# Light-sensitive junk spider robot

## Who needs it and why
Our research group studies how people read life into simple machines. We need a robot-like spider that stands on a desk and does not walk. A light runs to and fro across its face, faster as the room gets brighter. It must look built from household scrap: a foil shaver as body and head, umbrella ribs as its six legs. Copies must look alike, so that sessions can be compared.

## Goals
- Under 1 light step a second in the dark, at least 5 at 100 lux.
- 40 hours of running on one battery, at 9 V and no more than 0.09 W.
- The face comes off without tools, at a push of 10 N or less, because we change its look between sessions.
- The battery is changed with one screwdriver, without touching legs or circuit.
- A bent leg can be swapped without glue or solder.

## Limits
- Standing size: 270 mm across the legs, 140 mm front to rear, 60 mm high.
- Mass: 150 g with battery.
- A finger pressing with 10 N anywhere on the back leaves nothing bent.
- Indoors, dry, on a level table. No payload.

## Must fit
- One IEC 6LR61 block battery, 48.5 x 26.5 x 17.5 mm at its largest and 46.5 mm long at its shortest.

## Volume and making
- 20 a year.
- Built by our own instrument workshop and assembled by hand.
- No moulding tools. Presswork is limited to a hand press and blocks that we can mill ourselves.

## Design

## What one finger does to one foot

The robot weighs about 125 g, or 0.2 N a foot. The hard case is 10 N pressed on a rear corner of the back. With six equally stiff legs, the nearest foot takes 1.7 N as its share, 1.8 N because the load sits 41 mm behind the feet's centre, 0.4 N because it is off to one side, and 0.2 N of weight: 4.1 N. That sizes the legs.

The power limit gives 0.09 W / 9 V = 10 mA.

## Choices that set the layout

| Question | Option | At the brief's limits | Verdict |
|---|---|---|---|
| Leg | One printed nylon piece, 4 mm round like an umbrella rib | 4.1 N x 89 mm / 6.3 mm³ = 58 MPa; printed nylon breaks near 48 | Out |
| | Metal strut, rod shin and a tie | 169 MPa against a yield of 193 | Taken |
| Knee | Held by rivet friction | 4.1 N x 58 mm = 238 N mm needs about 600 N of clamping (friction 0.2, two faces, 1 mm radius) | Out |
| | Locked by a tie wire | 14 N in the wire | Taken |
| Body | Salvaged shavers | No two alike | Out |
| | Two half shells that carry everything | Opening one for the battery disturbs legs or circuit | Out |
| | Central frame with two covers | Covers carry no wires | Taken |
| Circuit board | Behind the battery | Adds 20 mm or more to a 126 mm robot; limit 140 | Out |
| | On top of the battery | Body 29 mm thick | Taken |
| Lamps | A light three lamps wide, 5 mA each | Lamps alone 15 mA, 0.14 W, 37 h | Out |
| | One lit at a time | About 8 mA in all | Taken |

## A body stacked around the battery

The thickness adds up from below: belly wall 1.6, gap 1.4, battery 17.5, bars over the battery 1.5, insulator 0.25, board 1.2, room for plugs 3.95, back 1.6. That makes 29 mm.

The frame is a white band, 60 x 76 mm and 15 mm high. It stands 0.6 mm proud of both covers, so their printed edges need not match flush.

A 12 mm foam pad pushes the battery and its snap against the bay's end wall. It is squeezed 3.1 mm by the longest 6LR61 and 1.1 mm by the shortest.

## Legs as locked triangles

The strut runs level for 31 mm from wall to knee. From there a 2.2 mm glass-fibre rod falls at 37° to a ball foot. The shin's bracket reaches back above the knee, where a 1 mm wire ties it to the strut's root. The foot stands 89 mm from the wall, which gives a 240 mm span over the balls. The brackets' tops are 54 mm above the table.

At 4.1 N on the foot:

- **Tie:** 4.1 x 57.6 / 16.7 = 14 N, pushing inward.
- **Strut:** the knee lifts it with 11.8 N, 34 mm from where the tie bears on its floor. That is 404 N mm on 2.4 mm³, or 169 MPa.
- **Rod:** 4.1 x 0.80 x 58 mm / 1.05 mm³ = 182 MPa of 700.
- **Knee rivet:** 17 N over two hollow sections of 0.82 mm² = 10 MPa.

Each strut lies in a V seat, which sets height and splay. The wire's hook passes through the strut into a hole of the frame and sets the reach. A printed anchor with two screws clamps both, so a leg comes out without glue or solder. The three pairs splay 19° forward, 0° and 23° back, with roots 25 mm apart.

## A face that lets go at one push

The cap slides over a collar and catches on two square hooks printed with the frame. The left one is on a tongue. The right one is on a sprung arm, 2.7 x 5.9 mm and 36 mm from root to barb, with a side button on it. Pressing the button frees the right side, and the cap then swings off the left hook. The barb engages by 1.0 mm, give or take 0.3 mm of play. The push is estimated at 3 to 6 N.

The perforated foil hangs on four pegs in the cap. Ribs on the frame stand 0.3 mm behind it, so it can leave its pegs only when the cap is off.

## Turning light into speed

A photocell sets the rate of a 555 timer, which clocks a 4017 counter. Six lamps running to and fro make 2 x 5 = 10 steps, exactly the counter's ten outputs, joined by diodes.

The rate is 1.44 / ((10k + 2 x (4k7 + cell in parallel with 470k)) x 3.3 µF). In the dark the 470k governs: 1.44 / (959k x 3.3 µF) = 0.45 steps a second. At 100 lux about 8 is expected.

The lamps' tips stand 5 mm behind the foil. The photocell is carried by the frame and sits in a hole in the back.

## Pieces and how they are made

At 20 a year without moulding tools, the case pieces are printed and the sheet metal is cut by laser and formed.

| Piece | Material | Process | What that asks of the shape |
|---|---|---|---|
| Frame | PA12 | Nylon powder printing, left white | Arm and tongue along the layers; 1 mm slots let the powder out |
| Shells, head cap | PA12 | Nylon powder printing, painted | 0.3 mm play a side |
| Leg anchor, button | PA12 | Nylon powder printing | Button's tenon along the layers |
| Strut, knee bracket | Aluminium 5052-H32, 0.6 and 0.5 mm | Laser, form block on the hand press, drilled | Strut's blade stays open for the punch |
| Tie wire | Stainless 304, 1 mm | Wire bending | All bends in one plane |
| Foot | Brass C360, nickelled | Turning | Round, one cross hole |
| Foil | Spring steel 301, 0.2 mm | Laser, formed over a mandrel | Flat legs, one curve |
| Head tab, label | Aluminium 5052-H32 and 1050-H14 | Laser; label rolled and painted | Flat outlines |
| Main board, LED strip | FR4 | Etched, soldered | Plugs on the main board |
| Insulator, battery pad | PET, foam | Laser | Flat |

Bought parts include rods, hollow rivets, lamps, photocell, latching toggle with M6 bush, battery snap, plugs, screws and inserts.

## Leads that stay with the frame

Seven leads reach the lamps through a 16 x 5 mm opening, two go to the photocell, and the battery's plus lead runs by way of the toggle. They end in plugs on the main board, so nothing is soldered in the case. The snap's leads are tied to a fin of the frame, with a loop long enough to lift the battery out. A 100 mA fuse and a diode guard the inlet.

## Assembly and service

1. Inserts, pad, button and tab go into the frame.
2. The tested lamp strip, main board, photocell and toggle follow and are plugged in.
3. Each leg is built in a nest: bracket closed on rod, strut and wire eye, then riveted. It is laid in its seat and clamped.
4. The upper shell is screwed on from below, then battery, belly and head.

The belly is opened most often, so its two M2 screws run in brass inserts. The other screws tap into the nylon.

## Check against the brief

- **Size 270 x 140 x 60 mm:** met, 240 x 126 x 54 mm including the toggle lever.
- **150 g:** met by estimate, 125 g; to be weighed.
- **10 N anywhere on the back:** to be tested. The strut reaches 169 of 193 MPa, and the anchors about 42 MPa where printed nylon breaks near 48. A foot that stands off the table loads its neighbours more. Before release, both stresses have to be worked out with one foot off, and the anchors' also with the pull of their tightened screws, against the stress at which nylon stays bent. Where that fails, the 0.6 mm strut or the 2 mm anchor must get thicker.
- **Light steps:** to be tested; 0.45 a second in the dark by calculation, about 8 at 100 lux expected. The slowest cell governs: 5 a second need 36 kΩ or less at 100 lux, so cells above that must be sorted out.
- **9 V, 0.09 W:** 0.07 W expected; to be measured.
- **40 hours:** met by calculation, 0.55 Ah / 10 mA = 55 h.
- **Face off at 10 N or less:** to be tested, 3 to 6 N expected.
- **6LR61, largest and shortest:** met, the bay has 27.1 mm for 26.5 across and 18 mm for 17.5 in height, and the shortest still squeezes the pad by 1.1 mm.
- **Battery with one screwdriver:** met, two screws.
- **Leg swap without glue or solder:** met, eight screws: two in the belly, four in the back, two in the anchor.
- **Copies alike, 20 a year, no moulding tools, hand press:** met in shape by printed cases and form blocks; missed in speed, which may differ twofold from copy to copy. Whether your own workshop has powder printing and a laser is still to be asked.

Weak spots that I accept:

- About 3 N sideways at a foot twists the open strut past yield (38 mm x 0.6 / 0.57 = 40 MPa per newton, against 112 in shear). This is why legs can be swapped.
- Each 0.1 mm of play at the tie's rivet shows as 0.4 mm at the foot.

One that I don't accept: photocells range from 50 to 140 kΩ at 10 lux, so copies may run at 1.9 to 4 steps a second there. The model that follows still lists them unmatched; before any copies are released for sessions, cells must be picked to match, and how closely has to be tried out.

design.py (build123d, millimetres) builds the pieces and their assembly, and ends with product, the parts list, where each made piece names the folder of its shop programs. Its other words: bodies: what moves as one, the first standing still; joins: how the copies of a body hold; joints: a tree, each at 0 in the pose drawn; holds_by: the pair that keeps a setting, or hand, or load; flexible: thin and springy; stops: copies that meet at the end of a range; cables: drawn only; order: each copy with the way it comes from, and how far; show: about six seconds of the product at work; set: formed after fitting; in_place: wound, tied or threaded where it sits; limbs: a latch, tab or flap that bends as part of its piece; carries: the load of its use; yearly: how many are made in a year; spec: the ratings, loads, sizes and flows of such a product. Part 1 of 2:

FILE: design.py
"""Light-sensitive a foil shaver's case on six umbrella-rib legs, with a running light behind the foil."""
import functools
import math

from build123d import *


# ---- Case: y = 0 at the cap's seam, z = 0 in its middle plane
MID = 34.5  # middle plane over the table
CASE_W, CASE_L = 60, 76
CASE_H = 29  # the belly repeats the back
WIDEST_Y, SIDE_R, REAR_R = 12, 850, 8.5
CROWN_R, EDGE_R = 400, 6
BAND_H, LEDGE = 15, 0.6  # the frame stands proud of both shells
WALL, FRAME_WALL, RIB = 1.6, 1.8, 1.2
PLAY = 0.3  # a side, between printed pieces
CLEAR = 0.4  # across, for a cut or bought part in a printed seat
LEAD_IN = 0.4
LIP_T, LIP_H, LIP_ROOT, LIP_FROM = 1, 1.5, 3.8, 12
TOP, SEAM = CASE_H / 2, BAND_H / 2
LABEL_W, LABEL_L, LABEL_T, LABEL_Y = 44, 12.5, 0.2, 18.5
LUG_ROWS = [(SEAM, 1.3, -2.3, 0.9), (-SEAM, 0.5, -0.3, 0.7)]  # guide lug, left of the cap: z, proud of the band, y and width of its nose
LUG_Y = 4.2

# ---- Screws: tapping screws 2.2 x 8 for what stays shut, M2 x 5 in brass inserts for the belly
SCREW_D, SCREW_L, SCREW_HEAD_D, SCREW_HEAD_H = 2.2, 8, 4.2, 1.8
PILOT_D, CLEAR_D, BOSS_D = 1.75, 2.6, 4.6
CASE_SCREWS = [(side * 21.3, y) for side in (1, -1) for y in (21, 66)]
EAR_W, EAR_Z = 6.7, (4, 5.5)  # the frame's ears under the upper shell's bosses
BELLY_SCREWS = [(side * 17, 33) for side in (1, -1)]
BELLY_SCREW_D, BELLY_SCREW_L, BELLY_SCREW_HEAD = 2, 5, (4, 1.6)
INSERT_D, INSERT_L = 3, 4
WELL_D, WELL_BOSS_D, WELL_FLOOR = 4.5, 6.5, 1.5  # the heads lie in wells of the belly

# ---- Head
CAP_ROWS = [  # y, half width, half height, crown, corner radius
    (-8, 28.9, 13.9, 0.55, 5.2),
    (-16, 28.1, 12.1, 0.35, 4),
    (-22, 27.4, 9.6, 0.15, 3),
    (-26.5, 26.8, 7, 0.1, 2.2),
    (-29, 26.3, 4.7, 0.1, 1.7),
    (-30.3, 25.7, 1.8, 0.1, 1.2),
]
WINDOW_W, WINDOW_Y, CHEEK_R = 48, -22.2, 0.4
RECESS, RECESS_X, RECESS_Y, RECESS_Z, RECESS_TILT = 3.6, 13.7, -16.8, 10.8, 18
DISH_R, DISH_AT = 6, 0.3  # the shallow round about each recess; its lowest point over the recess's floor
ROOM_X = 26  # half the cap's room at its socket
COLLAR_Y, COLLAR_INSET, DECK_T = (-6.5, 2), 3, 1.2
DRIVE_OPENING, DRIVE_Z = (16, 5), 7.5  # the lamps' plug and leads pass it
TAB_W, TAB_L, TAB_T, TAB_Z = 16, 4.2, 1.5, 12.5
FOIL_R, FOIL_Y, FOIL_W = 8, -22.2, 47.6
FOIL_T = 0.2
FOIL_SPREAD, FOIL_LEG = 14, 11  # the flat legs inside the cap
MESH_D, MESH_PITCH, MESH_ROW = 0.75, 1, 0.87
MESH_COLUMNS, MESH_ROWS = 42, 29
PEG_D, PEG_H, PEG_AT = 2, 1.2, 8  # the foil's pegs, along its legs
FOIL_RIBS_X, FOIL_RIB_NOTCH = (9.5, 21), (3, 4)  # ribs of the deck that keep the foil on its pegs

# ---- Head release: a sprung arm of the frame behind the side button, and a hook on the other side
BUTTON_Y, BUTTON_L, BUTTON_H, BUTTON_X = 20.3, 8, 7, 33
TENON, TENON_Z = (2.4, 4, 2.4), -2.2  # the button's, in the arm
ARM_X, ARM_T, ARM_Z = 27.3, 2.7, (-5.2, 0.7)  # 3 to 6 N on the button free the cap
ARM_TIP, ARM_ROOT, ARM_END = -4.6, 34, 41
BARB_X, BARB_Y = 28.2, -2
BARB_PLAY, SLIT = 0.45, 0.5  # behind barb and hook; round the button
ARM_SLIT = 1  # over and under arm and tongue, so that the powder comes out
ARM_SWING, STOP_Y = 2.4, 12.4  # up to its stop on the battery bay
TONGUE_T, TONGUE_ROOT = 1.6, 16
CATCH_X, CATCH_Y, CATCH_TIP = 28, -4.2, -6.2  # the tongue's square hook: the freed cap swings off it

# ---- Legs: x outward from the wall, z = 0 at the knee rivet
ROOT_Y, ROOT_PITCH, SPLAY = 7, 25, (-19, 0, 23)  # six like legs in three mirrored pairs
STRUT_T = 0.6
STRUT_L, STRUT_TIP = 31, 2.2  # wall to knee; past the knee
STRUT_IN = 11  # inside the case
STRUT_TOP = 1.7
STRUT_ROOT, STRUT_BELLY = (4, 3.3), (5.8, 3.1)  # width, depth
STRUT_BLADE = (2.1, 3.7)  # an umbrella's blade is pinched shut; this one leaves room for the punch
STRUT_STATIONS = (5, 13, 18, 26)  # flare from, to; pinch from, to
RIVET_D, RIVET_BORE, RIVET_HEAD_D, RIVET_HEAD_H = 1.5, 1.1, 2.6, 0.45
PIVOT_D = RIVET_D + 0.1
WIRE_D, WIRE_SLOPE, WIRE_BEND_R, EYE_WRAP = 1, 33, 1.5, 280
HOOK_X, HOOK_Z, HOOK_HOLE, HOOK_RISE = -8.7, -3.6, 1.2, 12  # from the strut's floor the wire rises to its hook
SOCKET_W, SOCKET_L, SOCKET_Z, VEE_X = 7.6, 11.5, 1.5, -2.6  # the V seat begins behind the wall
ANCHOR_X, ANCHOR_W, ANCHOR_T, ANCHOR_GAP = (-STRUT_IN, -3.6), 5, 2, 0.4  # the gap is left for the screws to draw
ANCHOR_SCREWS = [(-7.7, side * 4.6) for side in (1, -1)]
POINT_ROOM, POINT_NOTCH = 2, 4  # free under those screws' points; width of the release arm's notch for one of them
NICK_D, NICK_Z = 4.6, 0.9  # the upper shell is nicked over each leg

# ---- Shins: x along the rod, origin at the knee rivet
SHIN_SLOPE = 37
SHEET = 0.5
ROD_D, ROD_Z = 2.2, 4.1
ROD_FROM = -9
TIE_AT, TIE_EAR_R = (-17.2, 1.5), 2.6
KNEE_GAP, TIE_GAP = STRUT_BLADE[0], WIRE_D + 0.1  # the ears are closed on blade and eye
KNEE_EAR, KNEE_EAR_DROP = (-4.3, 6.3), 2.8
BRACKET_END, NOTCH_X, TAPER_X, FOLD_END = 11, -8.8, -12.5, -15.4
CRIMP_GAP = 0.4  # between the tabs that close under the rod
RELIEF, RELIEF_DROP = 1, 0.7  # the nicks that part the tabs from the knee's ears: wide, below the rod's axis
EAR_NECK = 2.6  # where the ears' edges leave the fold
DIMPLES, DIMPLE_D, DIMPLE_DEPTH = [(2.6, -0.9), (-14.3, 1.3)], 1.6, 0.15
CRIMP_DOTS = (-2.5, 8)
BALL_X, BALL_D = 69, 3.3
FOOT_L, FOOT_D, NECK_D = 13.5, 3, 2.1  # from the ball's centre
SHOULDER_AT = 2.9
FOOT_BORE, FOOT_BORE_L = 2.3, 7.5
THREAD_HOLE_D, THREAD_HOLE_SINK, THREAD_HOLE_AT = 1.2, 1.8, 4.2

# ---- Electrics
LED_COUNT, LED_PITCH, LEAD_PITCH, LED_HOLE = 6, 7.62, 2.54, 0.9
STRIP_W, STRIP_H, STRIP_T, STRIP_Y = 45, 15, 1.6, -18  # y of its back
RIBBON_PITCH, RIBBON_Z, RIBBON_HOLE = 2, -4, 0.8
STRIP_HOLES = [(side * 2 * LED_PITCH, 4.4) for side in (1, -1)]
BOARD_W, BOARD_L, BOARD_T, BOARD_Y, BOARD_R = 37, 38, 1.2, 27, 1.5
BOARD_HOLE_X, BOARD_HOLE_Y = 15.8, 15
BOARD_HOLES = [(sx * BOARD_HOLE_X, sy * BOARD_HOLE_Y) for sx in (1, -1) for sy in (1, -1)]
BOARD_HOLE_D, INSULATOR_T = 2.4, 0.25
PLUG_PITCH, HEADER_L, HEADER_H, PLUG_OUT = 1.25, 4.2, 3.4, 1.6  # Molex PicoBlade 53261 and 51021
HEADER_IN = 3.2  # socket's middle from the board's edge
CONTACT_GRIP = 0.02
HEADERS = {"LED": (7, 0, -1), "Power": (3, 6, 1), "Sensor": (2, -6.5, 1)}  # poles, x, facing front or rear
BATTERY_W, BATTERY_L, BATTERY_H = 26.5, 48.5, 17.5  # IEC 6LR61
STUD_PITCH, STUD_H, STUD_D = 12.7, 3, (5.7, 8)  # IEC 6LR61 terminals
BATTERY_Y, BATTERY_TOP, SNAP_T = 3.6, 6, 2.5
BAY_BARS, BAR_W = (6, 22, 38), 6
BAY_FRONT, FINGER_Y, FINGER_Z = -1, (14.5, 29.5), -1  # room to swing the battery out; notches for two fingers
PAD_W, PAD_H, PAD_T = 26, 15, 12  # squeezed 3.1 by the longest 6LR61 (48.5), 1.1 by the shortest (46.5)
PAD_Z = -3
RAIL_X, RAIL_GAP = 7, 0.5  # two rails of the belly, under the battery
TIE_W, TIE_T, TIE_HEAD = 2.5, 1, 4.4  # cable tie
FIN_L, FIN_H, FIN_SLOT, SNAP_LEAD_D = 5, 8, 1.5, 1  # the fin that the snap's leads are tied to
CELL_AT, CELL_TURN, CELL_TRACK = (-13.6, 66.5), 55, 0.55
CELL_D, CELL_FLATS, CELL_H, CELL_LEADS, CELL_LEAD_L = 5.1, 4.3, 2.1, 3.4, 5.5
CELL_SEAT_D, CELL_SEAT_T, CELL_SLOT, CELL_POST = 7, 1.6, 0.9, (4, 2)  # the frame carries the cell
SLEEVE_D, SLEEVE_BORE, SLEEVE_L = 1.3, (0.55, 0.85), 6  # on lead and wire
TOGGLE_Z, TOGGLE_THROW = 3, 25
BUSH_D, BUSH_L, LEVER_L, LEVER_D = 6, 8.8, 14, (1.9, 2.5)  # MTS-102 type with a long lever, bush M6 x 0.75
TOGGLE_BODY, TOGGLE_LUG_L, TOGGLE_LUG_PITCH = (13, 10, 8), 4, 4.7
NUT_AF, NUT_T, WASHER_D, WASHER_T = 8, 1.6, (6.2, 8.8), 0.5

# ---- Worked out
SIN, COS = math.sin(math.radians(SHIN_SLOPE)), math.cos(math.radians(SHIN_SLOPE))
KNEE_Z = BALL_D / 2 + BALL_X * SIN - ROD_Z * COS - MID  # puts the balls on the table
TIE_X, TIE_Z = STRUT_L + TIE_AT[0] * COS + TIE_AT[1] * SIN, TIE_AT[1] * COS - TIE_AT[0] * SIN
EYE_R = (PIVOT_D + WIRE_D) / 2
KNEE_GRIP, TIE_GRIP = KNEE_GAP + 2 * SHEET, TIE_GAP + 2 * SHEET
ROD_L = BALL_X - FOOT_L + FOOT_BORE_L - ROD_FROM
FOLD_R = ROD_D / 2 + SHEET
NARROW_Z = ROD_Z + FOLD_R - TIE_GRIP / 2  # axis of the narrow fold: the bracket's back is straight
KEEL_Z = STRUT_TOP - STRUT_ROOT[1] + STRUT_ROOT[0] / 2  # axis of the strut's round floor
SOCKET_TOP = STRUT_TOP - ANCHOR_GAP
ANCHOR_SPAN = 2 * ANCHOR_SCREWS[0][1] + BOSS_D
POINT_FLOOR = STRUT_TOP + ANCHOR_T - SCREW_L - POINT_ROOM
FOIL_ARC = math.radians(180 - 2 * FOIL_SPREAD) * (FOIL_R - FOIL_T / 2)
FOIL_SEAT_END = FOIL_Y + FOIL_LEG - 1.5
LED_X = [(k - (LED_COUNT - 1) / 2) * LED_PITCH for k in range(LED_COUNT)]
RIBBON_X = [(k - LED_COUNT / 2) * RIBBON_PITCH for k in range(LED_COUNT + 1)]
BAY_X, BAY_END = BATTERY_W / 2 + PLAY, BATTERY_Y + BATTERY_L + SNAP_T
BATTERY_Z = BATTERY_TOP - BATTERY_H / 2
DECK_Y = COLLAR_Y[0] + DECK_T
TIE_LOOP = (RIB + SNAP_LEAD_D, FIN_L - FIN_SLOT)
TIE_PLACE = (BAY_X + RIB - TIE_LOOP[0] / 2, BAY_END + RIB + FIN_L - TIE_LOOP[1] / 2)
STOP_X = ARM_X - ARM_T - (ARM_ROOT - STOP_Y) * math.tan(math.radians(ARM_SWING))
BOARD_Z = SEAM + INSULATOR_T
CELL_Z = TOP - CELL_AT[0] ** 2 / (2 * CROWN_R) - CELL_H
CELL = Pos(*CELL_AT, CELL_Z) * Rot(0, 0, CELL_TURN)
SLEEVE_Z = -CELL_SEAT_T - 0.2
TOGGLE_Y = CASE_L - FRAME_WALL
PIVOT_Y = TOGGLE_Y + BUSH_L - 1.5
BASE = (Align.CENTER, Align.CENTER, Align.MIN)
HUNG = (Align.CENTER, Align.CENTER, Align.MAX)


def half_width(y, inset=0):
    """Half the case's width at y."""
    return CASE_W / 2 - SIDE_R + math.sqrt((SIDE_R - inset) ** 2 - (y - WIDEST_Y) ** 2)


COLLAR_X = half_width(0, COLLAR_INSET)
ROOTS = [  # right side front to rear, then left
    Pos(side * half_width(ROOT_Y + k * ROOT_PITCH), ROOT_Y + k * ROOT_PITCH, KNEE_Z) * Rot(0, 0, splay if side > 0 else 180 - splay)
    for side in (1, -1)
    for k, splay in enumerate(SPLAY)
]
SHIN = Pos(STRUT_L, 0, 0) * Rot(0, SHIN_SLOPE, 0)


def block(x, y, z, mode=Mode.ADD):
    """A pad or pocket between two x, two y and two z."""
    with Locations((sum(x) / 2, sum(y) / 2, sum(z) / 2)):
        Box(abs(x[1] - x[0]), abs(y[1] - y[0]), abs(z[1] - z[0]), mode=mode)


def across(y):
    """The plane across the case at y; its normal points to the face."""
    return Plane.XZ.offset(-y)


def plan(inset):
    """The case's outline from above."""
    rear = CASE_L - inset
    with BuildSketch() as outline:
        with BuildLine():
            for side in (1, -1):
                ThreePointArc(*[(side * half_width(y, inset), y) for y in (0, rear / 2, rear)])
            for y in (0, rear):
                Line((-half_width(y, inset), y), (half_width(y, inset), y))
        make_face()
        fillet(outline.vertices().group_by(Axis.Y)[-1], REAR_R - inset)
    return outline.sketch


def section(half_w, half_h, crown, corner):
    """A section of the head: crowned above and below, with round corners."""
    sag = crown * (half_w / (half_w - corner)) ** 2
    with BuildSketch() as outline:
        with BuildLine():
            for side in (1, -1):
                ThreePointArc((-half_w, side * (half_h - sag)), (0, side * half_h), (half_w, side * (half_h - sag)))
                Line((side * half_w, sag - half_h), (side * half_w, half_h - sag))
        make_face()
        fillet(outline.vertices(), corner)
    return outline.sketch


def seam_section(inset):
    """The case's section at the cap's seam."""
    half_w, corner = half_width(0, inset), EDGE_R + LEDGE - inset
    return section(half_w, TOP + LEDGE - inset, (half_w - corner) ** 2 / (2 * CROWN_R), corner)


@functools.cache
def skin(depth):
    """The body that both shells are cut from, or what lies depth under its surface."""
    with BuildPart() as body:
        extrude(plan(LEDGE + depth), amount=CASE_H, both=True)
        with BuildSketch(across(-1)):
            for side, mode in ((1, Mode.ADD), (-1, Mode.INTERSECT)):
                with Locations((0, side * (TOP - CROWN_R))):
                    Circle(CROWN_R - depth, mode=mode)
        extrude(amount=-CASE_L - 2, mode=Mode.INTERSECT)
        fillet([e for e in body.edges() if abs(e.center().Z) > SEAM and e.center().Y > 1], EDGE_R - depth)
    return body.part


def half_shell(side):
    """The shell above (1) or below (-1) the frame, with the lip that locates it."""
    with BuildPart() as lip:
        with BuildSketch(Plane.XY.offset(side * (SEAM - LIP_H))):
            add(plan(FRAME_WALL + PLAY))
        extrude(amount=side * LIP_H)
        chamfer(lip.faces().sort_by(Axis.Z)[0 if side > 0 else -1].edges(), LEAD_IN)
        with BuildSketch(Plane.XY.offset(side * SEAM)):
            add(plan(FRAME_WALL + PLAY))
        extrude(amount=side * LIP_ROOT)
        extrude(plan(FRAME_WALL + PLAY + LIP_T), amount=TOP, both=True, mode=Mode.SUBTRACT)
        block((-CASE_W, CASE_W), (-1, LIP_FROM), (-TOP, TOP), Mode.SUBTRACT)
        if side > 0:  # the upper lip stops at the leg anchors
            with Locations(*ROOTS):
                block((-SOCKET_L, 3), (-ANCHOR_SPAN / 2 - SLIT, ANCHOR_SPAN / 2 + SLIT), (-TOP, TOP), Mode.SUBTRACT)
    with BuildPart() as shell:
        add(skin(0))
        add(skin(WALL), mode=Mode.SUBTRACT)
        split(bisect_by=Plane.XY.offset(side * SEAM), keep=Keep.TOP if side > 0 else Keep.BOTTOM)
        add(lip.part)
    return shell.part


def make_upper_shell():
    with BuildPart() as shell:
        add(half_shell(1))
        # a nick over each leg; the lip stops at the toggle
        with Locations(*[root * Pos(-WALL, 0, NICK_Z) for root in ROOTS]):
            Cylinder(NICK_D / 2, 6, rotation=(0, 90, 0), mode=Mode.SUBTRACT)
        block((-TOGGLE_BODY[0] / 2 - 2, TOGGLE_BODY[0] / 2 + 2), (CASE_L - 5, CASE_L), (0, SEAM), Mode.SUBTRACT)
        # screw bosses
        with Locations(*[(x, y, EAR_Z[1]) for x, y in CASE_SCREWS]):
            Cylinder(BOSS_D / 2, TOP - WALL + 0.3 - EAR_Z[1], align=BASE)
            Cylinder(PILOT_D / 2, EAR_Z[0] + SCREW_L + 0.6 - EAR_Z[1], align=BASE, mode=Mode.SUBTRACT)
            Cone(CLEAR_D / 2, PILOT_D / 2, LEAD_IN, align=BASE, mode=Mode.SUBTRACT)
        with Locations(CELL):
            Cylinder(CELL_D / 2 + PLAY, 2 * CELL_H, align=BASE, mode=Mode.SUBTRACT)
            Cone(CELL_D / 2 + PLAY + 1, CELL_D / 2 + PLAY, 1, align=BASE, mode=Mode.SUBTRACT)
        # seat of the label
        with BuildSketch(across(LABEL_Y)):
            with Locations((0, TOP - CROWN_R)):
                Circle(CROWN_R + 1)
                Circle(CROWN_R - LABEL_T, mode=Mode.SUBTRACT)
            with Locations((0, TOP)):
                Rectangle(LABEL_W + CLEAR, 6, mode=Mode.INTERSECT)
        extrude(amount=(LABEL_L + CLEAR) / 2, both=True, mode=Mode.SUBTRACT)
    return shell.part


def make_lower_shell():
    """The belly, which is also the battery door."""
    with BuildPart() as shell:
        add(half_shell(-1))
        for x in (RAIL_X, -RAIL_X):
            block((x - RIB / 2, x + RIB / 2), (BATTERY_Y + 1, BATTERY_Y + BATTERY_L - STUD_H), (WALL / 2 - TOP, BATTERY_TOP - BATTERY_H - RAIL_GAP))
        with Locations(*[(x, y, -SEAM) for x, y in BELLY_SCREWS]):
            Cylinder(WELL_BOSS_D / 2, TOP - WALL - SEAM, align=HUNG)
            Cylinder((BELLY_SCREW_D + CLEAR) / 2, CASE_H, mode=Mode.SUBTRACT)
        with Locations(*[(x, y, -SEAM - WELL_FLOOR) for x, y in BELLY_SCREWS]):
            Cylinder(WELL_D / 2, CASE_H, align=HUNG, mode=Mode.SUBTRACT)
    return shell.part


def foil_seat(y):
    """Half the height, at y, between the cap's two faces that the foil's legs lie on."""
    slope = math.radians(FOIL_SPREAD)
    return FOIL_R / math.cos(slope) + (min(y, FOIL_SEAT_END) - FOIL_Y) * math.tan(slope)


def make_frame():
    """The white band between the shells; it carries the legs, the head and the electrics."""
    with BuildPart() as inside:
        # front wall, open in the middle for the leads
        block((-CASE_W / 2, CASE_W / 2), (0, COLLAR_Y[1]), (-SEAM, SEAM))
        block((-PAD_W / 2 - 1, PAD_W / 2 + 1), (-1, COLLAR_Y[1]), (-SEAM, SEAM), Mode.SUBTRACT)
        # battery bay: two side walls with finger notches, an end wall, and the bars over the battery
        with BuildPart() as bay:
            block((-BAY_X - RIB, BAY_X + RIB), (0, BAY_END + RIB), (-SEAM, SEAM))
            block((-BAY_X, BAY_X), (-1, BAY_END), (-SEAM, SEAM), Mode.SUBTRACT)
            block((4 - BAY_X, BAY_X - 4), (BAY_END - 1, BAY_END + 2), (-SEAM, SEAM), Mode.SUBTRACT)
            chamfer([e for e in bay.edges().group_by(Axis.Z)[0] if abs(e.center().Y - BAY_END) < 0.01 or abs(abs(e.center().X) - BAY_X) < 0.01], 1.5 * LEAD_IN)
            with BuildSketch(Plane.YZ):
                with Locations((sum(FINGER_Y) / 2, FINGER_Z)):
                    RectangleRounded(FINGER_Y[1] - FINGER_Y[0], BAND_H, 5, align=(Align.CENTER, Align.MAX))
            extrude(amount=CASE_W / 2, both=True, mode=Mode.SUBTRACT)
        for y in BAY_BARS:
            block((-BAY_X, BAY_X), (y - BAR_W / 2, y + BAR_W / 2), (BATTERY_TOP, SEAM))
        # the release arm's root, from wall to bay, and its stop
        block((BAY_X, CASE_W / 2), (ARM_ROOT, ARM_END), (ARM_Z[0], SOCKET_Z + 1))
        block((BAY_X, STOP_X), (STOP_Y, STOP_Y + WALL), (ARM_Z[0], SOCKET_Z + 1))
        # bosses for the board's screws and the belly's inserts
        with Locations(*[(x, BOARD_Y + y, SEAM) for x, y in BOARD_HOLES]):
            Cylinder(BOARD_HOLE_X - BAY_X - 0.05, SCREW_L + 1, align=HUNG)
        with Locations(*[(x, y, -SEAM) for x, y in BELLY_SCREWS]):
            Cylinder(WELL_BOSS_D / 2, SEAM, align=BASE)
            Cylinder(INSERT_D / 2, INSERT_L + 1.5, align=BASE, mode=Mode.SUBTRACT)
        # fin with a slot for the cable tie
        block((BAY_X, BAY_X + RIB), (BAY_END, BAY_END + RIB + FIN_L), (-FIN_H / 2, FIN_H / 2))
        block((BAY_X, BAY_X + RIB), (BAY_END + RIB, BAY_END + RIB + FIN_SLOT), (-TIE_W / 2 - PLAY, TIE_W / 2 + PLAY), Mode.SUBTRACT)
        # leg sockets, each with two screw bosses and a web to the bay
        with Locations(*ROOTS):
            add(leg_socket())
        for root in ROOTS:
            end = (root * Pos(0.8 - SOCKET_L, 0, 0)).position
            block((math.copysign(BAY_X, end.X), end.X), (end.Y - 2 * RIB, end.Y + 2 * RIB), (SOCKET_Z, KNEE_Z + SOCKET_TOP))
        # ears for the case screws
        for x, y in CASE_SCREWS:
            side = math.copysign(1, x)
            block((x - side * EAR_W / 2, side * CASE_W / 2), (y - EAR_W / 2, y + EAR_W / 2), EAR_Z)
        post = (CELL * Pos(0, (CELL_SEAT_D - CELL_POST[1]) / 2, 0)).position
        block((post.X - WALL / 2, post.X + WALL / 2), (post.Y, CASE_L), (0, EAR_Z[1]))
        extrude(plan(FRAME_WALL / 2), amount=TOP, both=True, mode=Mode.INTERSECT)
    with BuildPart() as collar:  # carries the cap; its front wall is the head deck
        with BuildSketch(across(COLLAR_Y[1])):
            add(seam_section(COLLAR_INSET))
        extrude(amount=COLLAR_Y[1] - COLLAR_Y[0])
        chamfer(collar.faces().sort_by(Axis.Y)[0].edges(), LEAD_IN)
        with BuildSketch(across(COLLAR_Y[1])):
            add(seam_section(COLLAR_INSET + RIB))
        extrude(amount=COLLAR_Y[1] - DECK_Y, mode=Mode.SUBTRACT)
        with BuildSketch(across(0)):
            with Locations((0, DRIVE_Z)):
                RectangleRounded(*DRIVE_OPENING, 2)
        extrude(amount=-COLLAR_Y[0], mode=Mode.SUBTRACT)
        # seat of the grey tab
        extrude(Pos(0, 0, TAB_Z - 1) * tab_outline(), amount=1, dir=(0, 0, 1))
        # posts for the LED strip
        with Locations(*[across(STRIP_Y).location * Pos(*hole) for hole in STRIP_HOLES]):
            Cylinder(BOSS_D / 2, COLLAR_Y[0] - STRIP_Y, align=HUNG)
            Cylinder(PILOT_D / 2, SCREW_L, align=HUNG, mode=Mode.SUBTRACT)
        # ribs under both legs of the foil, notched for the LEDs' leads
        nose = STRIP_Y + SLIT
        with BuildSketch(*[Plane.YZ.offset(side * x) for side in (1, -1) for x in FOIL_RIBS_X]):
            Polygon(*[(y, side * (foil_seat(y) - FOIL_T - PLAY)) for side in (1, -1) for y in (COLLAR_Y[0], FOIL_SEAT_END, nose)[::side]], align=None)
            with Locations((nose, 0)):
                Rectangle(2 * FOIL_RIB_NOTCH[0], FOIL_RIB_NOTCH[1], mode=Mode.SUBTRACT)
        extrude(amount=RIB / 2, both=True)
    with BuildPart() as frame:
        with BuildSketch():
            add(plan(0))
            add(plan(FRAME_WALL), mode=Mode.SUBTRACT)
        extrude(amount=SEAM, both=True)
        add(inside.part)
        add(collar.part)
        block((-BAY_X, BAY_X), (BAY_FRONT, COLLAR_Y[1]), (-TOP, BATTERY_TOP), Mode.SUBTRACT)
        # guide lug; its nose stands off the cap, which swings there
        for z, out, front, nose in LUG_ROWS:
            outer, inner = -half_width(0) - out, LEDGE - PLAY - half_width(0)
            with BuildSketch(Plane.XY.offset(z)):
                Polygon((outer, LUG_Y), (outer, front), (outer + nose, front), (inner, 0), (inner, LUG_Y), align=None)
        loft()
        # ways for the tongue, the release arm and its button
        slot = (ARM_Z[0] - ARM_SLIT, ARM_Z[1] + ARM_SLIT)
        block((-ARM_X - SLIT, TONGUE_T + 2 - COLLAR_X), (COLLAR_Y[0], COLLAR_Y[1]), slot, Mode.SUBTRACT)
        block((ARM_X - ARM_T - 2.5, BARB_X + PLAY), (DECK_Y, COLLAR_Y[1]), slot, Mode.SUBTRACT)
        block((ARM_X, BARB_X + PLAY), (0, ARM_ROOT), slot, Mode.SUBTRACT)
        with BuildSketch(Plane.YZ.offset(ARM_X)):
            with Locations((BUTTON_Y, 0)):
                RectangleRounded(BUTTON_L + 2 * SLIT, BUTTON_H + 2 * CLEAR, 1.3)
        extrude(amount=5, mode=Mode.SUBTRACT)
        # tongue and release arm: each ends in a square hook with a lead-in of 30 degrees
        with BuildSketch(Plane.XY.offset(ARM_Z[0])):
            wall, back = FRAME_WALL / 2 - half_width(TONGUE_ROOT), TONGUE_T - COLLAR_X
            Polygon(
                (back, CATCH_TIP), (back, TONGUE_ROOT + 4), (wall, TONGUE_ROOT + 4), (wall, TONGUE_ROOT), (-COLLAR_X, TONGUE_ROOT),
                (-COLLAR_X, CATCH_Y), (-CATCH_X, CATCH_Y), (-CATCH_X, CATCH_Y - 0.2), (-COLLAR_X, CATCH_TIP), align=None,
            )
            Polygon(
                (ARM_X - ARM_T, ARM_ROOT), (ARM_X - ARM_T, STOP_Y), (-back, COLLAR_Y[1]), (-back, ARM_TIP), (COLLAR_X, ARM_TIP), (BARB_X, BARB_Y - 0.3), (BARB_X, BARB_Y),
                (COLLAR_X, BARB_Y), (COLLAR_X, COLLAR_Y[1]), (ARM_X, ROOT_Y), (ARM_X, ARM_ROOT), align=None,
            )
        extrude(amount=ARM_Z[1] - ARM_Z[0])
        with Locations((ARM_X, BUTTON_Y, TENON_Z)):
            Box(ARM_T, TENON[1] + CLEAR, TENON[2] + CLEAR, align=(Align.MAX, Align.CENTER, Align.CENTER), mode=Mode.SUBTRACT)
        # the arm swings under a screw of the front leg, and is notched for its point
        point = (ROOTS[0] * Pos(*ANCHOR_SCREWS[0], POINT_FLOOR)).position
        block((ARM_X - ARM_T, ARM_X), (point.Y - POINT_NOTCH / 2, point.Y + POINT_NOTCH / 2), (point.Z, ARM_Z[1]), Mode.SUBTRACT)
        # seats of the legs
        with Locations(*ROOTS):
            add(saddle(), mode=Mode.SUBTRACT)
        with Locations(CELL):
            Cylinder(CELL_SEAT_D / 2, CELL_SEAT_T, align=HUNG)
            block((-CELL_POST[0] / 2, CELL_POST[0] / 2), (CELL_SEAT_D / 2 - CELL_POST[1], CELL_SEAT_D / 2), (-CELL_Z, 0))
            for x in (CELL_LEADS / 2, -CELL_LEADS / 2):
                block((x - CELL_SLOT / 2, x + CELL_SLOT / 2), (-CELL_SEAT_D, CELL_SLOT / 2), (-CELL_SEAT_T, 0), Mode.SUBTRACT)
        # screw holes
        with Locations(*[(x, y, EAR_Z[0]) for x, y in CASE_SCREWS]):
            Cylinder(CLEAR_D / 2, EAR_Z[1] - EAR_Z[0], align=BASE, mode=Mode.SUBTRACT)
        with Locations(*[(x, BOARD_Y + y, SEAM) for x, y in BOARD_HOLES]):
            Cylinder(PILOT_D / 2, SCREW_L + 1, align=HUNG, mode=Mode.SUBTRACT)
        # toggle: hole for the M6 bush, and two cheeks that keep its body from turning
        with Locations(across(CASE_L).location * Pos(0, TOGGLE_Z, 0)):
            Cylinder((BUSH_D + CLEAR) / 2, 3 * FRAME_WALL, mode=Mode.SUBTRACT)
        for side in (1, -1):
            x = side * (TOGGLE_BODY[0] / 2 + PLAY)
            block((x, x + side * RIB), (TOGGLE_Y - 3, TOGGLE_Y), (TOGGLE_Z - TOGGLE_BODY[2] / 2, TOGGLE_Z + TOGGLE_BODY[2] / 2))
    return frame.part


def leg_socket():
    """The block that a leg is clamped on."""
    with BuildPart() as socket:
        with BuildSketch(Plane.XY.offset(SOCKET_TOP)):
            with Locations((-SOCKET_L, 0)):
                Rectangle(SOCKET_L + 3, SOCKET_W, align=(Align.MIN, Align.CENTER))
            with Locations((ANCHOR_SCREWS[0][0], 0)):
                SlotOverall(ANCHOR_SPAN, BOSS_D, rotation=90)
        extrude(amount=SOCKET_Z - KNEE_Z - SOCKET_TOP)
    return socket.part


def saddle():
    """The room that a leg's root takes: a V of 90 degrees sets its height and splay, the hook's hole its reach."""
    radius = STRUT_ROOT[0] / 2 + PLAY
    apex = KEEL_Z - STRUT_ROOT[0] / 2 * math.sqrt(2)
    floor, depth = KEEL_Z - radius, SOCKET_TOP + KNEE_Z - SOCKET_Z + SLIT
    with BuildPart() as room:
        with BuildSketch(Plane.YZ.offset(VEE_X)):
            with Locations((0, KEEL_Z)):
                Circle(radius)
                Rectangle(2 * radius, BAND_H / 4, align=(Align.CENTER, Align.MIN))
        extrude(amount=6)
        with BuildSketch(Plane.YZ.offset(VEE_X)):
            half = [(floor - apex, floor), (radius, apex + radius), (radius, SOCKET_TOP - LEAD_IN), (radius + LEAD_IN, SOCKET_TOP), (radius + LEAD_IN, STRUT_TOP)]
            Polygon(*[(side * y, z) for side in (1, -1) for y, z in half[::side]], align=None)
        extrude(amount=-STRUT_IN - PLAY - VEE_X)
        with Locations((HOOK_X, 0, SOCKET_TOP)):
            Cylinder((WIRE_D + CLEAR) / 2, depth, align=HUNG)
        with Locations(*[(x, y, SOCKET_TOP) for x, y in ANCHOR_SCREWS]):
            Cylinder(PILOT_D / 2, SOCKET_TOP - POINT_FLOOR, align=HUNG)
            Cone(PILOT_D / 2, CLEAR_D / 2, LEAD_IN, align=HUNG)
    return room.part


def foil_leg(side):
    """The outer face of the foil's upper (1) or lower (-1) leg, about the foil's axis: y along the leg, z outward."""
    return Rot(0, 90 - 90 * side, 0) * Rot(FOIL_SPREAD, 0, 0) * Pos(0, 0, FOIL_R)


def make_head_cap():
    socket_y = COLLAR_Y[0] - PLAY
    nose = CAP_ROWS[-1][0] - 1
    with BuildPart() as room:
        with BuildSketch(Plane.YZ):
            Polygon(*[(y, side * z) for side in (1, -1) for y, z in [*[(y, foil_seat(y)) for y in (-1, FOIL_SEAT_END, WINDOW_Y)], (WINDOW_Y, TOP), (nose, TOP)][::side]], align=None)
        extrude(amount=CASE_W / 2, both=True)
        with BuildSketch():
            Polygon(*[(side * x, y) for side in (1, -1) for x, y in [(WINDOW_W / 2, nose), (WINDOW_W / 2, WINDOW_Y + 2), (ROOM_X, socket_y)][::side]], align=None)
        extrude(amount=TOP, both=True, mode=Mode.INTERSECT)
    with BuildPart() as cap:
        with BuildSketch(across(0)):
            add(seam_section(LEDGE))
        for y, *row in CAP_ROWS:
            with BuildSketch(across(y)):
                add(section(*row))
        loft()
        with BuildSketch(across(0)):
            add(seam_section(COLLAR_INSET - PLAY))
        extrude(amount=-socket_y, mode=Mode.SUBTRACT)
        chamfer(cap.faces().sort_by(Axis.Y)[-1].inner_wires()[0].edges(), LEAD_IN)
        add(room.part, mode=Mode.SUBTRACT)
        cheeks = [f for f in cap.faces().filter_by(Axis.X) if abs(abs(f.center().X) - WINDOW_W / 2) < 0.01]
        fillet([e for f in cheeks for e in f.edges() if e.bounding_box().min.Y < WINDOW_Y - 1], CHEEK_R)
        # notch for the grey tab
        extrude(Pos(0, 0, TAB_Z - 1) * tab_outline(PLAY), amount=5, dir=(0, 0, 1), mode=Mode.SUBTRACT)
        # square recesses in shallow rounds, and under them the pegs that the foil hangs on
        for side in (1, -1):
            floor = Plane(Rot(0, 90 - 90 * side, 0) * Pos(0, RECESS_Y, RECESS_Z) * Rot(RECESS_TILT, 0, 0))
            with BuildSketch(floor):
                with GridLocations(2 * RECESS_X, 0, 2, 1):
                    RectangleRounded(RECESS, RECESS, 0.6)
            extrude(amount=3, mode=Mode.SUBTRACT)
            with Locations(floor.offset(DISH_AT + DISH_R)):
                with GridLocations(2 * RECESS_X, 0, 2, 1):
                    Sphere(DISH_R, mode=Mode.SUBTRACT)
            with Locations(Pos(0, FOIL_Y, 0) * foil_leg(side) * Pos(0, PEG_AT, 0)):
                with GridLocations(2 * RECESS_X, 0, 2, 1):
                    Cone(PEG_D / 2 - 0.2, PEG_D / 2, PEG_H, align=HUNG)
        # pockets for the release arm's barb and the tongue's hook
        for side, x, y in ((1, BARB_X, (ARM_TIP - PLAY, BARB_Y + BARB_PLAY)), (-1, CATCH_X, (socket_y, CATCH_Y + BARB_PLAY))):
            block((side * COLLAR_X, side * (x + 0.15)), y, (ARM_Z[0] - SLIT, ARM_Z[1] + SLIT), Mode.SUBTRACT)
    return cap.part


def tab_outline(grow=0):
    with BuildSketch() as outline:
        Rectangle(TAB_W + 2 * grow, TAB_L + grow, align=(Align.CENTER, Align.MAX))
        fillet(outline.vertices().group_by(Axis.Y)[0], TAB_L - 0.7 + grow)
    return outline.sketch


def make_head_tab():
    """The grey key at the seam: the cap goes on one way up only."""
    with BuildPart() as tab:
        extrude(tab_outline(), amount=TAB_T)
    return tab.part


def mesh_rows():
    """Each row of the foil's holes: its distance from the nose along the foil, its first x and its count."""
    return [((k - (MESH_ROWS - 1) / 2) * MESH_ROW, -(MESH_COLUMNS - 1 - k % 2) * MESH_PITCH / 2, MESH_COLUMNS - k % 2) for k in range(MESH_ROWS)]


def make_foil():
    """Origin on the axis of its curve."""
    slope = math.radians(FOIL_SPREAD)
    point = lambda r, along, side: (along * math.cos(slope) - r * math.sin(slope), side * (r * math.cos(slope) + along * math.sin(slope)))
    holes = []
    for along, first, count in mesh_rows():
        on_arc = max(-FOIL_ARC / 2, min(FOIL_ARC / 2, along))
        row = Rot(90 - math.degrees(on_arc / (FOIL_R - FOIL_T / 2)), 0, 0) * Pos(first, along - on_arc, FOIL_R - 2 * FOIL_T)
        holes += [row * Pos(k * MESH_PITCH, 0, 0) for k in range(count)]
    with BuildPart() as foil:
        with BuildSketch(Plane.YZ):
            with BuildLine():
                for r in (FOIL_R, FOIL_R - FOIL_T):
                    ThreePointArc(point(r, 0, 1), (-r, 0), point(r, 0, -1))
                for side in (1, -1):
                    Polyline(point(FOIL_R, 0, side), point(FOIL_R, FOIL_LEG, side), point(FOIL_R - FOIL_T, FOIL_LEG, side), point(FOIL_R - FOIL_T, 0, side))
            make_face()
        extrude(amount=FOIL_W / 2, both=True)
        with Locations(*[foil_leg(side) * Pos(x, PEG_AT, 0) for side in (1, -1) for x in (RECESS_X, -RECESS_X)]):
            Cylinder((PEG_D + CLEAR) / 2, 1, mode=Mode.SUBTRACT)
        with Locations(*holes):
            Cylinder(MESH_D / 2, 3 * FOIL_T, align=BASE, mode=Mode.SUBTRACT)
    return foil.part


def make_release_button():
    """Side button, on the frame's release arm."""
    front, rear = BUTTON_Y - BUTTON_L / 2, BUTTON_Y + BUTTON_L / 2
    with BuildPart() as button:
        with BuildSketch():
            with BuildLine():
                Polyline((BUTTON_X - 0.9, front), (ARM_X, front), (ARM_X, rear), (BUTTON_X - 0.9, rear))
                ThreePointArc((BUTTON_X - 0.9, rear), (BUTTON_X, BUTTON_Y), (BUTTON_X - 0.9, front))
            make_face()
        extrude(amount=BUTTON_H / 2, both=True)
        fillet([e for e in button.edges() if e.bounding_box().max.X > half_width(BUTTON_Y)], 0.6)
        with Locations((ARM_X, BUTTON_Y, TENON_Z)):
            Box(*TENON, align=(Align.MAX, Align.CENTER, Align.CENTER))
        chamfer(button.faces().sort_by(Axis.X)[0].edges(), LEAD_IN)
    return button.part


def make_label():
    """Origin in the middle of its face."""
    with BuildPart() as label:
        with BuildSketch(Plane.XZ):
            with Locations((0, -CROWN_R)):
                Circle(CROWN_R)
                Circle(CROWN_R - LABEL_T, mode=Mode.SUBTRACT)
            Rectangle(LABEL_W, 6, mode=Mode.INTERSECT)
        extrude(amount=LABEL_L / 2, both=True)
    return label.part


def channel(width, depth, wall=STRUT_T, top=STRUT_TOP):
    """Section of the strut, a U that is open upward; without wall, all that the U encloses."""
    centre = STRUT_TOP - depth + width / 2
    with BuildSketch() as shape:
        with BuildLine():
            radii = (width / 2, width / 2 - wall) if wall else (width / 2,)
            for r in radii:
                ThreePointArc((-r, centre), (0, centre - r), (r, centre))
                for side in (1, -1):
                    Line((side * r, centre), (side * r, top))
            for a, b in ((radii[0], radii[1]), (-radii[0], -radii[1])) if wall else ((radii[0], -radii[0]),):
                Line((a, top), (b, top))
        make_face()
    return shape.sketch


def strut_body(shape=channel, past=0):
    """The strut's run from root to blade, with shape(width, depth) as its section."""
    flare_from, flare_to, pinch_from, pinch_to = STRUT_STATIONS
    with BuildPart() as body:
        for size, x0, x1 in ((STRUT_ROOT, -STRUT_IN - past, flare_from), (STRUT_BELLY, flare_to, pinch_from), (STRUT_BLADE, pinch_to, STRUT_L + STRUT_TIP + past)):
            with BuildSketch(Plane.YZ.offset(x0)):
                add(shape(*size))
            extrude(amount=x1 - x0)
        for a, b, x0, x1 in ((STRUT_ROOT, STRUT_BELLY, flare_from, flare_to), (STRUT_BELLY, STRUT_BLADE, pinch_from, pinch_to)):
            for t in (0, 1 / 3, 2 / 3, 1):
                with BuildSketch(Plane.YZ.offset(x0 + t * (x1 - x0))):
                    add(shape(*[p + (q - p) * t * t * (3 - 2 * t) for p, q in zip(a, b)]))
            loft()
    return body.part


def make_strut():
    with BuildPart() as strut:
        add(strut_body())
        with Locations((STRUT_L, 0, 0)):
            Cylinder(PIVOT_D / 2, STRUT_ROOT[0], rotation=(90, 0, 0), mode=Mode.SUBTRACT)
        with Locations((HOOK_X, 0, 0)):
            Cylinder(HOOK_HOLE / 2, STRUT_ROOT[1], align=HUNG, mode=Mode.SUBTRACT)
    return strut.part


def knee_ear(top):
    """Side view of the bracket's lower ear, from top downward."""
    with BuildSketch() as ear:
        Polygon((KNEE_EAR[0], top), (KNEE_EAR[0], -KNEE_EAR_DROP), (KNEE_EAR[1] - 1, -KNEE_EAR_DROP), (KNEE_EAR[1], EAR_NECK), (KNEE_EAR[1], top), align=None)
        fillet(ear.vertices().group_by(Axis.Y)[0], KNEE_EAR_DROP)
        Circle(PIVOT_D / 2, mode=Mode.SUBTRACT)
    return ear.sketch


def tie_ear(top):
    """Side view of the bracket's upper ear, from top downward."""
    tie_x, tie_z = TIE_AT
    with BuildSketch() as ear:
        Polygon((NOTCH_X, top), (FOLD_END, top), (FOLD_END, tie_z + TIE_EAR_R), (tie_x, tie_z + TIE_EAR_R), (tie_x + 0.5, tie_z - TIE_EAR_R + 0.05), (NOTCH_X - 1.8, tie_z - 1.2), (NOTCH_X, EAR_NECK), align=None)
        with Locations(TIE_AT):
            Circle(TIE_EAR_R)
            Circle(PIVOT_D / 2, mode=Mode.SUBTRACT)
    return ear.sketch


def bracket_fold(depth):
    """The fold, round the rod and then narrowing to the ears' width, or what lies depth under its surface."""
    wide, narrow = (ROD_Z, FOLD_R - depth), (NARROW_Z, TIE_GRIP / 2 - depth)
    with BuildPart() as fold:
        stations = [(FOLD_END, *narrow), (TAPER_X, *narrow), (ROD_FROM, *wide), (BRACKET_END, *wide)]
        for pair in zip(stations, stations[1:]):
            for x, z, radius in pair:
                with BuildSketch(Plane((x, 0, z), x_dir=(0, 0, -1), z_dir=(1, 0, 0))):
                    Circle(radius)
            loft(ruled=True)
    return fold.part


def make_knee_bracket():
    """As closed on rod, blade and eye."""
    with BuildPart() as bracket:
        for ear, grip in ((knee_ear(ROD_Z), KNEE_GRIP), (tie_ear(NARROW_Z), TIE_GRIP)):
            extrude(Plane.XZ * ear, amount=grip / 2, both=True)
        add(bracket_fold(0))
        add(bracket_fold(SHEET), mode=Mode.SUBTRACT)
        # room between each pair of ears, the slit where the crimp's tabs meet, and a nick each side of the knee's ears
        for x, gap, top in (((TIE_AT[0] - TIE_EAR_R - 1, KNEE_EAR[0]), TIE_GAP, NARROW_Z), (KNEE_EAR, KNEE_GAP, ROD_Z), ((KNEE_EAR[1], BRACKET_END), CRIMP_GAP, ROD_Z)):
            block(x, (-gap / 2, gap / 2), (-ROD_Z, top), Mode.SUBTRACT)
        for x, side in zip(KNEE_EAR, (-1, 1)):
            block((x, x + side * RELIEF), (-KNEE_GRIP, KNEE_GRIP), (0, ROD_Z - RELIEF_DROP), Mode.SUBTRACT)
        # dimples left by the crimping jaws
        dent = (DIMPLE_D**2 / 4 + DIMPLE_DEPTH**2) / (2 * DIMPLE_DEPTH)
        with Locations(*[(x, side * (grip / 2 + dent - DIMPLE_DEPTH), z) for (x, z), grip in zip(DIMPLES, (KNEE_GRIP, TIE_GRIP)) for side in (1, -1)]):
            Sphere(dent, mode=Mode.SUBTRACT)
        with Locations(*[(x, 0, ROD_Z + FOLD_R + SHEET - DIMPLE_DEPTH) for x in CRIMP_DOTS]):
            Sphere(SHEET, rotation=(90, 0, 0), mode=Mode.SUBTRACT)
    return bracket.part


def wire_runs():
    """The tie wire's straights: the hook, the fall to the strut's floor, the slope to the eye."""
    slope, rise = math.radians(WIRE_SLOPE), math.radians(HOOK_RISE)
    eye_x, eye_z = TIE_X - EYE_R * math.sin(slope), TIE_Z + EYE_R * math.cos(slope)
    dip_z = STRUT_TOP - STRUT_ROOT[1] + STRUT_T + WIRE_D / 2 + WIRE_BEND_R  # centre of the bend that lies on the floor
    climb = (eye_z - dip_z + WIRE_BEND_R * math.cos(slope)) / math.sin(slope)
    dip_x = eye_x - climb * math.cos(slope) - WIRE_BEND_R * math.sin(slope)
    fall = (dip_x - HOOK_X - WIRE_BEND_R - 2 * WIRE_BEND_R * math.sin(rise)) / math.cos(rise)
    return dip_z + fall * math.sin(rise) - 2 * WIRE_BEND_R * math.cos(rise) - HOOK_Z, fall, climb


def make_tie_wire():
    with BuildPart() as wire:
        with BuildLine():
            at, heading = Vector(HOOK_X, 0, HOOK_Z), Vector(0, 0, 1)
            for run, radius, angle in zip(wire_runs(), (WIRE_BEND_R, WIRE_BEND_R, EYE_R), (90 + HOOK_RISE, -HOOK_RISE - WIRE_SLOPE, EYE_WRAP)):
                start = at + heading * run
                spoke = heading.rotate(Axis.Y, math.copysign(90, -angle)) * radius
                arc = [start - spoke + spoke.rotate(Axis.Y, angle * share) for share in (0, 0.5, 1)]
                Line(at, start)
                ThreePointArc(*arc)
                at, heading = arc[-1], heading.rotate(Axis.Y, angle)
        with BuildSketch(Plane((HOOK_X, 0, HOOK_Z))):
            Circle(WIRE_D / 2)
        sweep()
    return wire.part


def make_shin_rod():
    with BuildPart() as rod:
        Cylinder(ROD_D / 2, ROD_L, align=BASE)
    return rod.part


def foot_profile():
    """Half the foot's outline as (radius, z): the ball's centre is the origin, the sleeve points to +z."""
    leave = BALL_D / 2 * math.sqrt(0.5)
    with BuildLine() as line:
        RadiusArc((0, -BALL_D / 2), (leave, leave), -BALL_D / 2)
        neck = FilletPolyline((leave, leave), (NECK_D / 2 - 0.2, 2 * leave - NECK_D / 2 + 0.2), (FOOT_D / 2, SHOULDER_AT), radius=0.5)
        Polyline(neck @ 1, (FOOT_D / 2, FOOT_L - 0.1), (FOOT_D / 2 - 0.1, FOOT_L))
    return line.wire()

def make_foot():
    floor = FOOT_L - FOOT_BORE_L
    with BuildPart() as foot:
        with BuildSketch(Plane.XZ):
            with BuildLine():
                add(foot_profile())
                Polyline((FOOT_D / 2 - 0.1, FOOT_L), (FOOT_BORE / 2 + 0.1, FOOT_L), (FOOT_BORE / 2, FOOT_L - 0.1), (FOOT_BORE / 2, floor), (0, floor - 0.3 * FOOT_BORE), (0, -BALL_D / 2))
            make_face()
        revolve(axis=Axis.Z)
        with Locations((0, 0, THREAD_HOLE_AT)):  # an umbrella tip's hole for the canopy's thread
            Cylinder(THREAD_HOLE_D / 2, 2 * FOOT_D, rotation=(90, 0, 0), mode=Mode.SUBTRACT)
        with Locations(*[Pos(0, side * FOOT_D / 2, THREAD_HOLE_AT) * Rot(-side * 90, 0, 0) for side in (1, -1)]):
            Cone(0, THREAD_HOLE_SINK / 2, THREAD_HOLE_SINK / 2, align=HUNG, mode=Mode.SUBTRACT)
    return foot.part


def hollow_rivet(grip):
    """As rolled over down to the snap's stop, along z."""
    with BuildPart() as rivet:
        with BuildSketch(Plane.XZ) as profile:
            Polygon(*[(r, side * z) for side in (1, -1) for r, z in [(RIVET_D / 2, grip / 2), (RIVET_HEAD_D / 2, grip / 2), (RIVET_HEAD_D / 2, grip / 2 + RIVET_HEAD_H), (RIVET_BORE / 2, grip / 2 + RIVET_HEAD_H)][::side]], align=None)
            fillet([v for v in profile.vertices() if abs(v.Y) > grip / 2 + 0.1], 0.35)
        revolve(axis=Axis.Z)
    return rivet.part


def make_rivet():
    return hollow_rivet(KNEE_GRIP)


def make_tie_rivet():
    return hollow_rivet(TIE_GRIP)


def make_leg_anchor():
    """Two screws draw it on the strut's rims; its tongue holds the wire on the strut's floor and the hook in its hole."""
    rise = math.radians(HOOK_RISE)
    wire_top = lambda x: HOOK_Z + wire_runs()[0] + (WIRE_BEND_R + WIRE_D / 2) / math.cos(rise) - (x - HOOK_X - WIRE_BEND_R) * math.tan(rise)
    tongue = (HOOK_X, ANCHOR_X[1])
    with BuildPart() as anchor:
        with BuildSketch(Plane.XY.offset(STRUT_TOP)):
            with Locations((sum(ANCHOR_X) / 2, 0)):
                RectangleRounded(ANCHOR_X[1] - ANCHOR_X[0], ANCHOR_W, 1)
            with Locations((ANCHOR_SCREWS[0][0], 0)):
                SlotOverall(ANCHOR_SPAN, BOSS_D, rotation=90)
            with Locations(*ANCHOR_SCREWS):
                Circle(CLEAR_D / 2, mode=Mode.SUBTRACT)
        extrude(amount=ANCHOR_T)
        with BuildSketch(Plane.XZ):
            Polygon(*[(x, wire_top(x)) for x in tongue], *[(x, STRUT_TOP) for x in tongue[::-1]], align=None)
        extrude(amount=STRUT_ROOT[0] / 2 - STRUT_T - CLEAR / 2, both=True)
        chamfer([e for e in anchor.edges() if e.bounding_box().max.Z < STRUT_TOP - 0.1 and e.bounding_box().size.X > 1], LEAD_IN)
    return anchor.part


def make_main_board():
    """Timer, counter and steering diodes."""
    with BuildPart() as board:
        with BuildSketch():
            RectangleRounded(BOARD_W, BOARD_L, BOARD_R)
            with Locations(*BOARD_HOLES):
                Circle(BOARD_HOLE_D / 2, mode=Mode.SUBTRACT)
        extrude(amount=BOARD_T)
    return board.part


def make_insulator():
    """Between the main board and the battery's jacket."""
    with BuildPart() as sheet:
        with BuildSketch():
            RectangleRounded(BOARD_W, BOARD_L, BOARD_R)
            with Locations(*BOARD_HOLES):
                Circle(CLEAR_D / 2, mode=Mode.SUBTRACT)
        extrude(amount=INSULATOR_T)
    return sheet.part


def make_led_strip():
    with BuildPart() as strip:
        with BuildSketch():
            Rectangle(STRIP_W, STRIP_H)
            with Locations(*[(x + side * LEAD_PITCH / 2, 0) for x in LED_X for side in (1, -1)]):
                Circle(LED_HOLE / 2, mode=Mode.SUBTRACT)
            with Locations(*[(x, RIBBON_Z) for x in RIBBON_X]):
                Circle(RIBBON_HOLE / 2, mode=Mode.SUBTRACT)
            with Locations(*STRIP_HOLES):
                Circle(BOARD_HOLE_D / 2, mode=Mode.SUBTRACT)
        extrude(amount=STRIP_T)
    return strip.part


def make_battery_pad():
    """Soft foam that presses the battery and its snap against the bay's end wall; drawn free."""
    with BuildPart() as pad:
        with BuildSketch():
            RectangleRounded(PAD_W, PAD_H, 1)
        extrude(amount=PAD_T)
    return pad.part


def make_led():
    """T-1 lamp, flange on z = 0."""
    with BuildPart() as led:
        Cylinder(1.9, 1, align=BASE)
        Cylinder(1.5, 3.7, align=BASE)
        with Locations((0, 0, 3.7)):
            Sphere(1.5)
        with GridLocations(LEAD_PITCH, 0, 2, 1):
            Box(0.5, 0.5, 4, align=HUNG)
    return led.part


def make_photocell():
    with BuildPart() as cell:
        with BuildSketch():
            Circle(CELL_D / 2)
            Rectangle(CELL_D, CELL_FLATS, mode=Mode.INTERSECT)
        extrude(amount=CELL_H)
        with BuildSketch(Plane.XY.offset(CELL_H)):  # the meander between its two combs
            with GridLocations(0, CELL_TRACK, 1, 7):
                Rectangle(2.4, 0.25)
            with Locations(*[((-1) ** k * 1.075, (k - 2.5) * CELL_TRACK) for k in range(6)]):
                Rectangle(0.25, CELL_TRACK)
        extrude(amount=-0.1, mode=Mode.SUBTRACT)
        with Locations((0, 0, CELL_H + 0.15)):
            with GridLocations(CELL_LEADS, 0, 2, 1):
                Cylinder(0.25, CELL_H + CELL_LEAD_L, align=HUNG)
    return cell.part


def make_sleeve():
    """As shrunk over the joint of a photocell's lead and its wire."""
    joint = CELL_LEAD_L + SLEEVE_Z - 0.15
    with BuildPart() as sleeve:
        Cylinder(SLEEVE_D / 2, SLEEVE_L, align=HUNG)
        Cylinder(SLEEVE_BORE[0] / 2, joint, align=HUNG, mode=Mode.SUBTRACT)
        with Locations((0, 0, -joint)):
            Cylinder(SLEEVE_BORE[1] / 2, SLEEVE_L, align=HUNG, mode=Mode.SUBTRACT)
    return sleeve.part


def make_toggle_body():
    """Origin on the shoulder, bush along +y."""
    width, length, height = TOGGLE_BODY
    with BuildPart() as body:
        block((-width / 2, width / 2), (-length, 0), (-height / 2, height / 2))
        for x in (-TOGGLE_LUG_PITCH, 0, TOGGLE_LUG_PITCH):
            block((x - 0.4, x + 0.4), (-length - TOGGLE_LUG_L, -length), (-1, 1))
        Cylinder(BUSH_D / 2, BUSH_L, rotation=(-90, 0, 0), align=BASE)
        with Locations((0, PIVOT_Y - TOGGLE_Y, 0)):
            Sphere(1.85, mode=Mode.SUBTRACT)
            Cylinder(1.7, 2, rotation=(-90, 0, 0), align=BASE, mode=Mode.SUBTRACT)
    return body.part


def make_toggle_lever():
    """Origin at its pivot, along +y."""
    with BuildPart() as lever:
        Cone(LEVER_D[0] / 2, LEVER_D[1] / 2, LEVER_L, rotation=(-90, 0, 0), align=BASE)
        fillet(lever.edges().sort_by(Axis.Y)[-1], 0.7)
        Sphere(1.8)
    return lever.part


def make_toggle_nut():
    with BuildPart() as nut:
        with BuildSketch():
            RegularPolygon(NUT_AF / 2, 6, major_radius=False)
            Circle(BUSH_D / 2, mode=Mode.SUBTRACT)
        extrude(amount=NUT_T)
    return nut.part


def make_lock_washer():
    """Pressed flat and without its teeth."""
    with BuildPart() as washer:
        Cylinder(WASHER_D[1] / 2, WASHER_T, align=BASE)
        Cylinder(WASHER_D[0] / 2, WASHER_T, align=BASE, mode=Mode.SUBTRACT)
    return washer.part


def make_battery():
    """Origin in the middle of its foot, terminals toward +y."""
    with BuildPart() as battery:
        with BuildSketch(Plane.XZ):
            RectangleRounded(BATTERY_W, BATTERY_H, 2)
        extrude(amount=STUD_H - BATTERY_L)
        for side, d in zip((1, -1), STUD_D):
            with Locations((side * STUD_PITCH / 2, BATTERY_L - STUD_H, 0)):
                Cylinder(d / 2, STUD_H, rotation=(-90, 0, 0), align=BASE)
    return battery.part


def make_battery_snap():
    """Origin on the tips of the battery's terminals."""
    with BuildPart() as snap:
        with BuildSketch(Plane.XZ):
            SlotOverall(25, 12.5)
        extrude(amount=-SNAP_T)
        for side, d in zip((1, -1), STUD_D):
            with Locations((side * STUD_PITCH / 2, 0, 0)):
                Cylinder(d / 2 + 0.5, STUD_H - 0.5, rotation=(90, 0, 0), align=BASE)
                Cylinder(d / 2 - CONTACT_GRIP, STUD_H - 0.5, rotation=(90, 0, 0), align=BASE, mode=Mode.SUBTRACT)
    return snap.part


def make_socket(poles):
    """Keyed side-entry header, mouth toward -y."""
    half = (poles - 1) * PLUG_PITCH / 2 + 1.5
    with BuildPart() as socket:
        Box(2 * half, HEADER_L, HEADER_H, align=BASE)
        block((0.5 - half, half - 0.5), (-HEADER_L / 2, 0.9), (0.5, HEADER_H - 0.5), Mode.SUBTRACT)
        block((-0.5, 0.5), (-HEADER_L / 2, 0.9), (1, HEADER_H), Mode.SUBTRACT)
    return socket.part


def make_plug(poles):
    half = (poles - 1) * PLUG_PITCH / 2 + 1.5
    with BuildPart() as plug:
        block((0.5 - half - CONTACT_GRIP, half - 0.5 + CONTACT_GRIP), (-HEADER_L / 2, 0.9), (0.5, HEADER_H - 0.5))
        block((-0.5, 0.5), (-HEADER_L / 2, 0.9), (1, HEADER_H - 0.2))
        block((-half, half), (-HEADER_L / 2 - PLUG_OUT, -HEADER_L / 2), (0.2, HEADER_H - 0.2))
    return plug.part


def pan_screw(d, length, head_d, head_h, tip_d, point):
    with BuildPart() as screw:
        Cylinder(head_d / 2, head_h, align=BASE)
        fillet(screw.edges().sort_by(Axis.Z)[-1], 0.9)
        with BuildSketch(Plane.XY.offset(head_h)):
            Rectangle(2.2, 0.5)
            Rectangle(0.5, 2.2)
        extrude(amount=-1, mode=Mode.SUBTRACT)
        with BuildSketch(Plane.XZ):
            Polygon((0, 0), (0, -length), (tip_d / 2, -length), (d / 2, point - length), (d / 2, 0), align=None)
        revolve(axis=Axis.Z)
    return screw.part


def make_screw():
    return pan_screw(SCREW_D, SCREW_L, SCREW_HEAD_D, SCREW_HEAD_H, 0.4, 0.8 * SCREW_D)


def make_belly_screw():
    return pan_screw(BELLY_SCREW_D, BELLY_SCREW_L, *BELLY_SCREW_HEAD, 1.5, 0.25)


def make_insert():
    with BuildPart() as insert:
        Cylinder(INSERT_D / 2, INSERT_L, align=HUNG)
        Cylinder(BELLY_SCREW_D / 2, INSERT_L, align=HUNG, mode=Mode.SUBTRACT)
    return insert.part


def make_cable_tie():
    """Drawn tight round the fin and the snap's two leads, its tail cut off."""
    with BuildPart() as tie:
        with BuildSketch():
            RectangleRounded(TIE_LOOP[0] + 2 * TIE_T, TIE_LOOP[1] + 2 * TIE_T, TIE_T)
            Rectangle(*TIE_LOOP, mode=Mode.SUBTRACT)
        extrude(amount=TIE_W / 2, both=True)
        with Locations((0, TIE_LOOP[1] / 2, 0)):
            Box(TIE_HEAD, 3.5, TIE_HEAD, align=(Align.CENTER, Align.MIN, Align.CENTER))
    return tie.part


def socket_place(name):
    poles, x, facing = HEADERS[name]
    return Pos(x, BOARD_Y + facing * (BOARD_L / 2 - HEADER_IN), BOARD_Z + BOARD_T) * Rot(0, 0, 90 + 90 * facing)


if __name__ == "__main__":
    case = Pos(0, 0, MID)
    legs = [case * root for root in ROOTS]
    shins = [leg * SHIN for leg in legs]
    strip = case * Pos(0, STRIP_Y, 0) * Rot(90, 0, 0)
    rear = case * Pos(0, CASE_L, TOGGLE_Z) * Rot(-90, 0, 0)
    strut, bracket, wire, rod, foot, rivet = make_strut(), make_knee_bracket(), make_tie_wire(), make_shin_rod(), make_foot(), make_rivet()
